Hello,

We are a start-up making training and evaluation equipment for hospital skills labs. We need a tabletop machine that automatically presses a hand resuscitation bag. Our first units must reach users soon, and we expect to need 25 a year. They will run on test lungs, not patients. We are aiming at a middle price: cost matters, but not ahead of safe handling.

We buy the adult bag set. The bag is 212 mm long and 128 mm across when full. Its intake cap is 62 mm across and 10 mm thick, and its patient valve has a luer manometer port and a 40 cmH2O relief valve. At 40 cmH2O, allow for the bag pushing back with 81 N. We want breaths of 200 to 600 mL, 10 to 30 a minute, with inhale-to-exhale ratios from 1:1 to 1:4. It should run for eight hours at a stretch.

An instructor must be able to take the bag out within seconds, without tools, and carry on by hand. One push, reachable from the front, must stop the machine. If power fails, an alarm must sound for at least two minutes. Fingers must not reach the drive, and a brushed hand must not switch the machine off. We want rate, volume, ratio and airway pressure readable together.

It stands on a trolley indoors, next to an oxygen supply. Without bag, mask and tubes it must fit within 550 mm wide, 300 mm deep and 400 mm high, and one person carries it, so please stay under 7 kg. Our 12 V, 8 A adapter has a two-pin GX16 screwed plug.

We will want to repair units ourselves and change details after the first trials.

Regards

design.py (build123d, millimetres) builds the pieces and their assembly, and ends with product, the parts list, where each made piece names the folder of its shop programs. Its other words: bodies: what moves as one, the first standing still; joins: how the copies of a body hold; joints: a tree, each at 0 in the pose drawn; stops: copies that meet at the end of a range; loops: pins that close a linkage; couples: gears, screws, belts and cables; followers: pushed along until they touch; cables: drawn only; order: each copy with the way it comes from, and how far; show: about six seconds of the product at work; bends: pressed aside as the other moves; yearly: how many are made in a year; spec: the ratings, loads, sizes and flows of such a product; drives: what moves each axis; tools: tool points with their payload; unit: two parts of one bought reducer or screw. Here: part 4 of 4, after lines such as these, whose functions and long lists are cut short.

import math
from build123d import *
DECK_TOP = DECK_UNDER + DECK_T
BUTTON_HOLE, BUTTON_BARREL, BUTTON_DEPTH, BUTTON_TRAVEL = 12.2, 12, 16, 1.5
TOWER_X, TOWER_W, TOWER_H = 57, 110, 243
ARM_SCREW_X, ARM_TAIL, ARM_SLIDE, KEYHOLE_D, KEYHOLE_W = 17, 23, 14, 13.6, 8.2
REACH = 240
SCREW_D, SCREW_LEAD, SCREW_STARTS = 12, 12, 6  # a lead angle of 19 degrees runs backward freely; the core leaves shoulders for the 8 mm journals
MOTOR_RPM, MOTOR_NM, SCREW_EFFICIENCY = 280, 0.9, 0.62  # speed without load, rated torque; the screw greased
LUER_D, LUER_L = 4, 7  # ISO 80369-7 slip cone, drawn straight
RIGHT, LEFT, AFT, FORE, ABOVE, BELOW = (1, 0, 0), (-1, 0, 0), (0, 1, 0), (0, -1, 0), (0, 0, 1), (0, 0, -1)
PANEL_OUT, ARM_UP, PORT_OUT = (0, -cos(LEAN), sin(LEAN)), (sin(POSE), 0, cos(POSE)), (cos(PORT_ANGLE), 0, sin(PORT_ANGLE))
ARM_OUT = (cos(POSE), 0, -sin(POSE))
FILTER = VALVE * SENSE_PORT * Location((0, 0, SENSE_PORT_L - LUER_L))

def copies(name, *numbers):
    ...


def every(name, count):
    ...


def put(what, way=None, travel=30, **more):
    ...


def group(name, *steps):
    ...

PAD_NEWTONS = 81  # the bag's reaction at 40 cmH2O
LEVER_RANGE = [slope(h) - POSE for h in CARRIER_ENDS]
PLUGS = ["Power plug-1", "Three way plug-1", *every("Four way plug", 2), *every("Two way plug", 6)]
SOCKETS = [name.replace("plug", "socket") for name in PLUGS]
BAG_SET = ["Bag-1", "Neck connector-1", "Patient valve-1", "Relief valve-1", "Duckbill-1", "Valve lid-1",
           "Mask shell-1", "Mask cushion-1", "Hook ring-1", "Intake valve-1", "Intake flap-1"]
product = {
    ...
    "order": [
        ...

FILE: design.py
        group("motor", put("Motor plate-1"), put("Dowel-7", LEFT), put(["Gearbox-1", "Motor-1", "Encoder-1", "Motor shaft-1"], ABOVE),
              put(copies("Flange screw", 1, 2, 3, 4), BELOW)),

        group("drive", put("Thrust block-1"), put("Dowel-5", LEFT), put(every("Frame dowel", 2), BELOW),
              put(["Bearing inner ring-1", "Bearing outer ring-1"], ABOVE),
              put("Guide rod-1", ABOVE), put("@spindle", ABOVE, 110), put("@upper bearing", ABOVE, 40),
              put("Coupling-1", ABOVE), put("Set screw-1", RIGHT), put("@upright", LEFT, 40), put(every("Web screw", 4), LEFT),
              put(every("Limit washer", 4), LEFT), put(every("Limit nut", 4), LEFT),  # each switch is set against the carrier's flank
              put("@motor", ABOVE, 40), put(copies("Web screw", 5, 6), LEFT), put("Set screw-2", RIGHT)),
        put("@drive", ABOVE), put(every("Frame screw", 4), BELOW),
        # The finished harness goes down through the grommets, widest plug first, and the clips are closed round it
        put("Lead clip-1", RIGHT), put("Washer-3", RIGHT), put("Clip screw-3", RIGHT),
        put(every("Cable clip", 2), AFT), put(every("Washer", 2), AFT), put(every("Clip screw", 2), AFT),
        group("bracket", put("Bracket block-1"), put(copies("Frame dowel", 3, 4), BELOW), put(copies("Dowel", 8, 9), FORE), put(copies("Dowel", 10, 11), AFT),
              put("Rear cheek-1", AFT), put(copies("Cheek screw", 4, 5, 6), AFT)),
        put("@bracket", ABOVE), put(copies("Frame screw", 5, 6, 7, 8), BELOW),
        put("Front cheek-1", FORE), put(every("Cheek screw", 3), FORE),
        group("rocker", put("Rocker-1"), put(["Pivot bush-1", "Link pin-3"], FORE), put(["Pivot bush-2", "Link pin-4"], AFT),
              put("Arm screw-1", ARM_UP)),
        put("@rocker", path=[[35, 0, 0], [0, 0, 90]]),
        put("Pivot pin-1", FORE, 90), put("Pivot washer-1", AFT), put("Pivot nut-1", AFT),
        group("front link", put("Link-1"), put(copies("Link bush", 1, 2), FORE)), put("@front link", FORE, 15),
        group("rear link", put("Link-2"), put(copies("Link bush", 3, 4), AFT)), put("@rear link", AFT, 15),
        put(every("Clip", 4), RIGHT, 15),
        group("cover", put("Tower back-1"), put(["Tower left-1", "Tower right-1"], FORE), put("Tower cap-1", FORE), put("Tower front-1", FORE),
              put("Slot hood-1", RIGHT)),
        put("@cover", ABOVE, 250), put(copies("Washer", 4, 5), AFT), put(every("Cover screw", 2), AFT),
        group("board", put("Controller board-1"), put(["Pressure sensor-1", *SOCKETS], ABOVE)),
        group("floor", put("Floor-1"), put(every("Foot", 4), BELOW), put(every("Standoff", 4), ABOVE), put("@board", ABOVE), put(every("Board screw", 4), ABOVE)),
        put("@floor", BELOW, 60), put(every("Floor screw", 4), BELOW),
        put(PLUGS, path=[[0, 0, 22], [0, 110, 0]]),  # through the open rear
        put("Stop button contacts-1", path=[[6, 0, 0], [0, 60, 0]]),
        group("rear", put("Rear panel-1"), put(copies("Clinch nut", 6, 7, 8, 9), FORE), put(["Power inlet-1", "Inlet insert-1", "Inlet pins-1"], FORE),
              put(["Inlet nut-1", "Fuse holder-1"], AFT, 40), put(["Main switch-1", "Main switch rocker-1"], AFT), put("Fuse holder nut-1", FORE, 40),
              put("Switch guard-1", AFT), put(copies("Washer", 8, 9), AFT), put(every("Guard screw", 2), AFT)),
        put("@rear", AFT, 60), put(every("Rear screw", 8), AFT),
        put("Neck holder-1", AFT), put(copies("Washer", 6, 7), AFT), put(every("Holder screw", 2), AFT),
        group("resuscitator", put(BAG_SET), put("Line filter-1", tuple(Plane(FILTER).z_dir), LUER_L + 1)),
        put("@resuscitator", ABOVE, 120), put(["Oxygen funnel-1", "Oxygen tube-1"], AFT),
        group("arm", put("Pad-1"), put(every("Pad insert", 2), ARM_UP), put("Arm-1", ARM_UP), put(every("Pad screw", 2), ARM_UP),
              put(every("Arm plunger", 2), ARM_UP)),
        put("@arm", path=[[ARM_SLIDE * v for v in ARM_OUT], [60 * v for v in ARM_UP]]), put(["Arm pin-1", "Arm pin ring-1"], ARM_UP),
    ],
    "show": [
        {"light": True, "seconds": 0.2}, {"move": {"button 1": BUTTON_TRAVEL}, "seconds": 0.15}, {"move": {"button 1": 0}, "seconds": 0.15},
        {"move": {"lever": -19.5}, "seconds": 0.8},
        *[{"move": {"lever": angle}, "seconds": seconds} for angle, seconds in ((2, 1.3), (2, 0.2), (-18, 0.8), (-18, 0.5), (2, 1.2), (2, 0.2), (-18, 0.8))],
        {"move": {"lever": 0}, "seconds": 1.1},
    ],
    "spec": {
        "grams": 5000,
        "size": [None, None, DECK_TOP + TOWER_H],
        "volts": 12,
        "watts": 60,
        "work": [{"drive": "carrier", "by": "motor", "out": "lever", "travel": math.floor(LEVER_RANGE[1] - LEVER_RANGE[0]), "newtons": PAD_NEWTONS * REACH,
                  "rated": round(2000 * math.pi * MOTOR_NM * SCREW_EFFICIENCY / SCREW_LEAD)}],
        "loads": [{"on": "Pad-1", "newtons": PAD_NEWTONS, "way": ARM_UP}, *[{"on": name, "newtons": PAD_NEWTONS / 2, "way": BELOW} for name in every("Cradle", 2)]],
    },
}
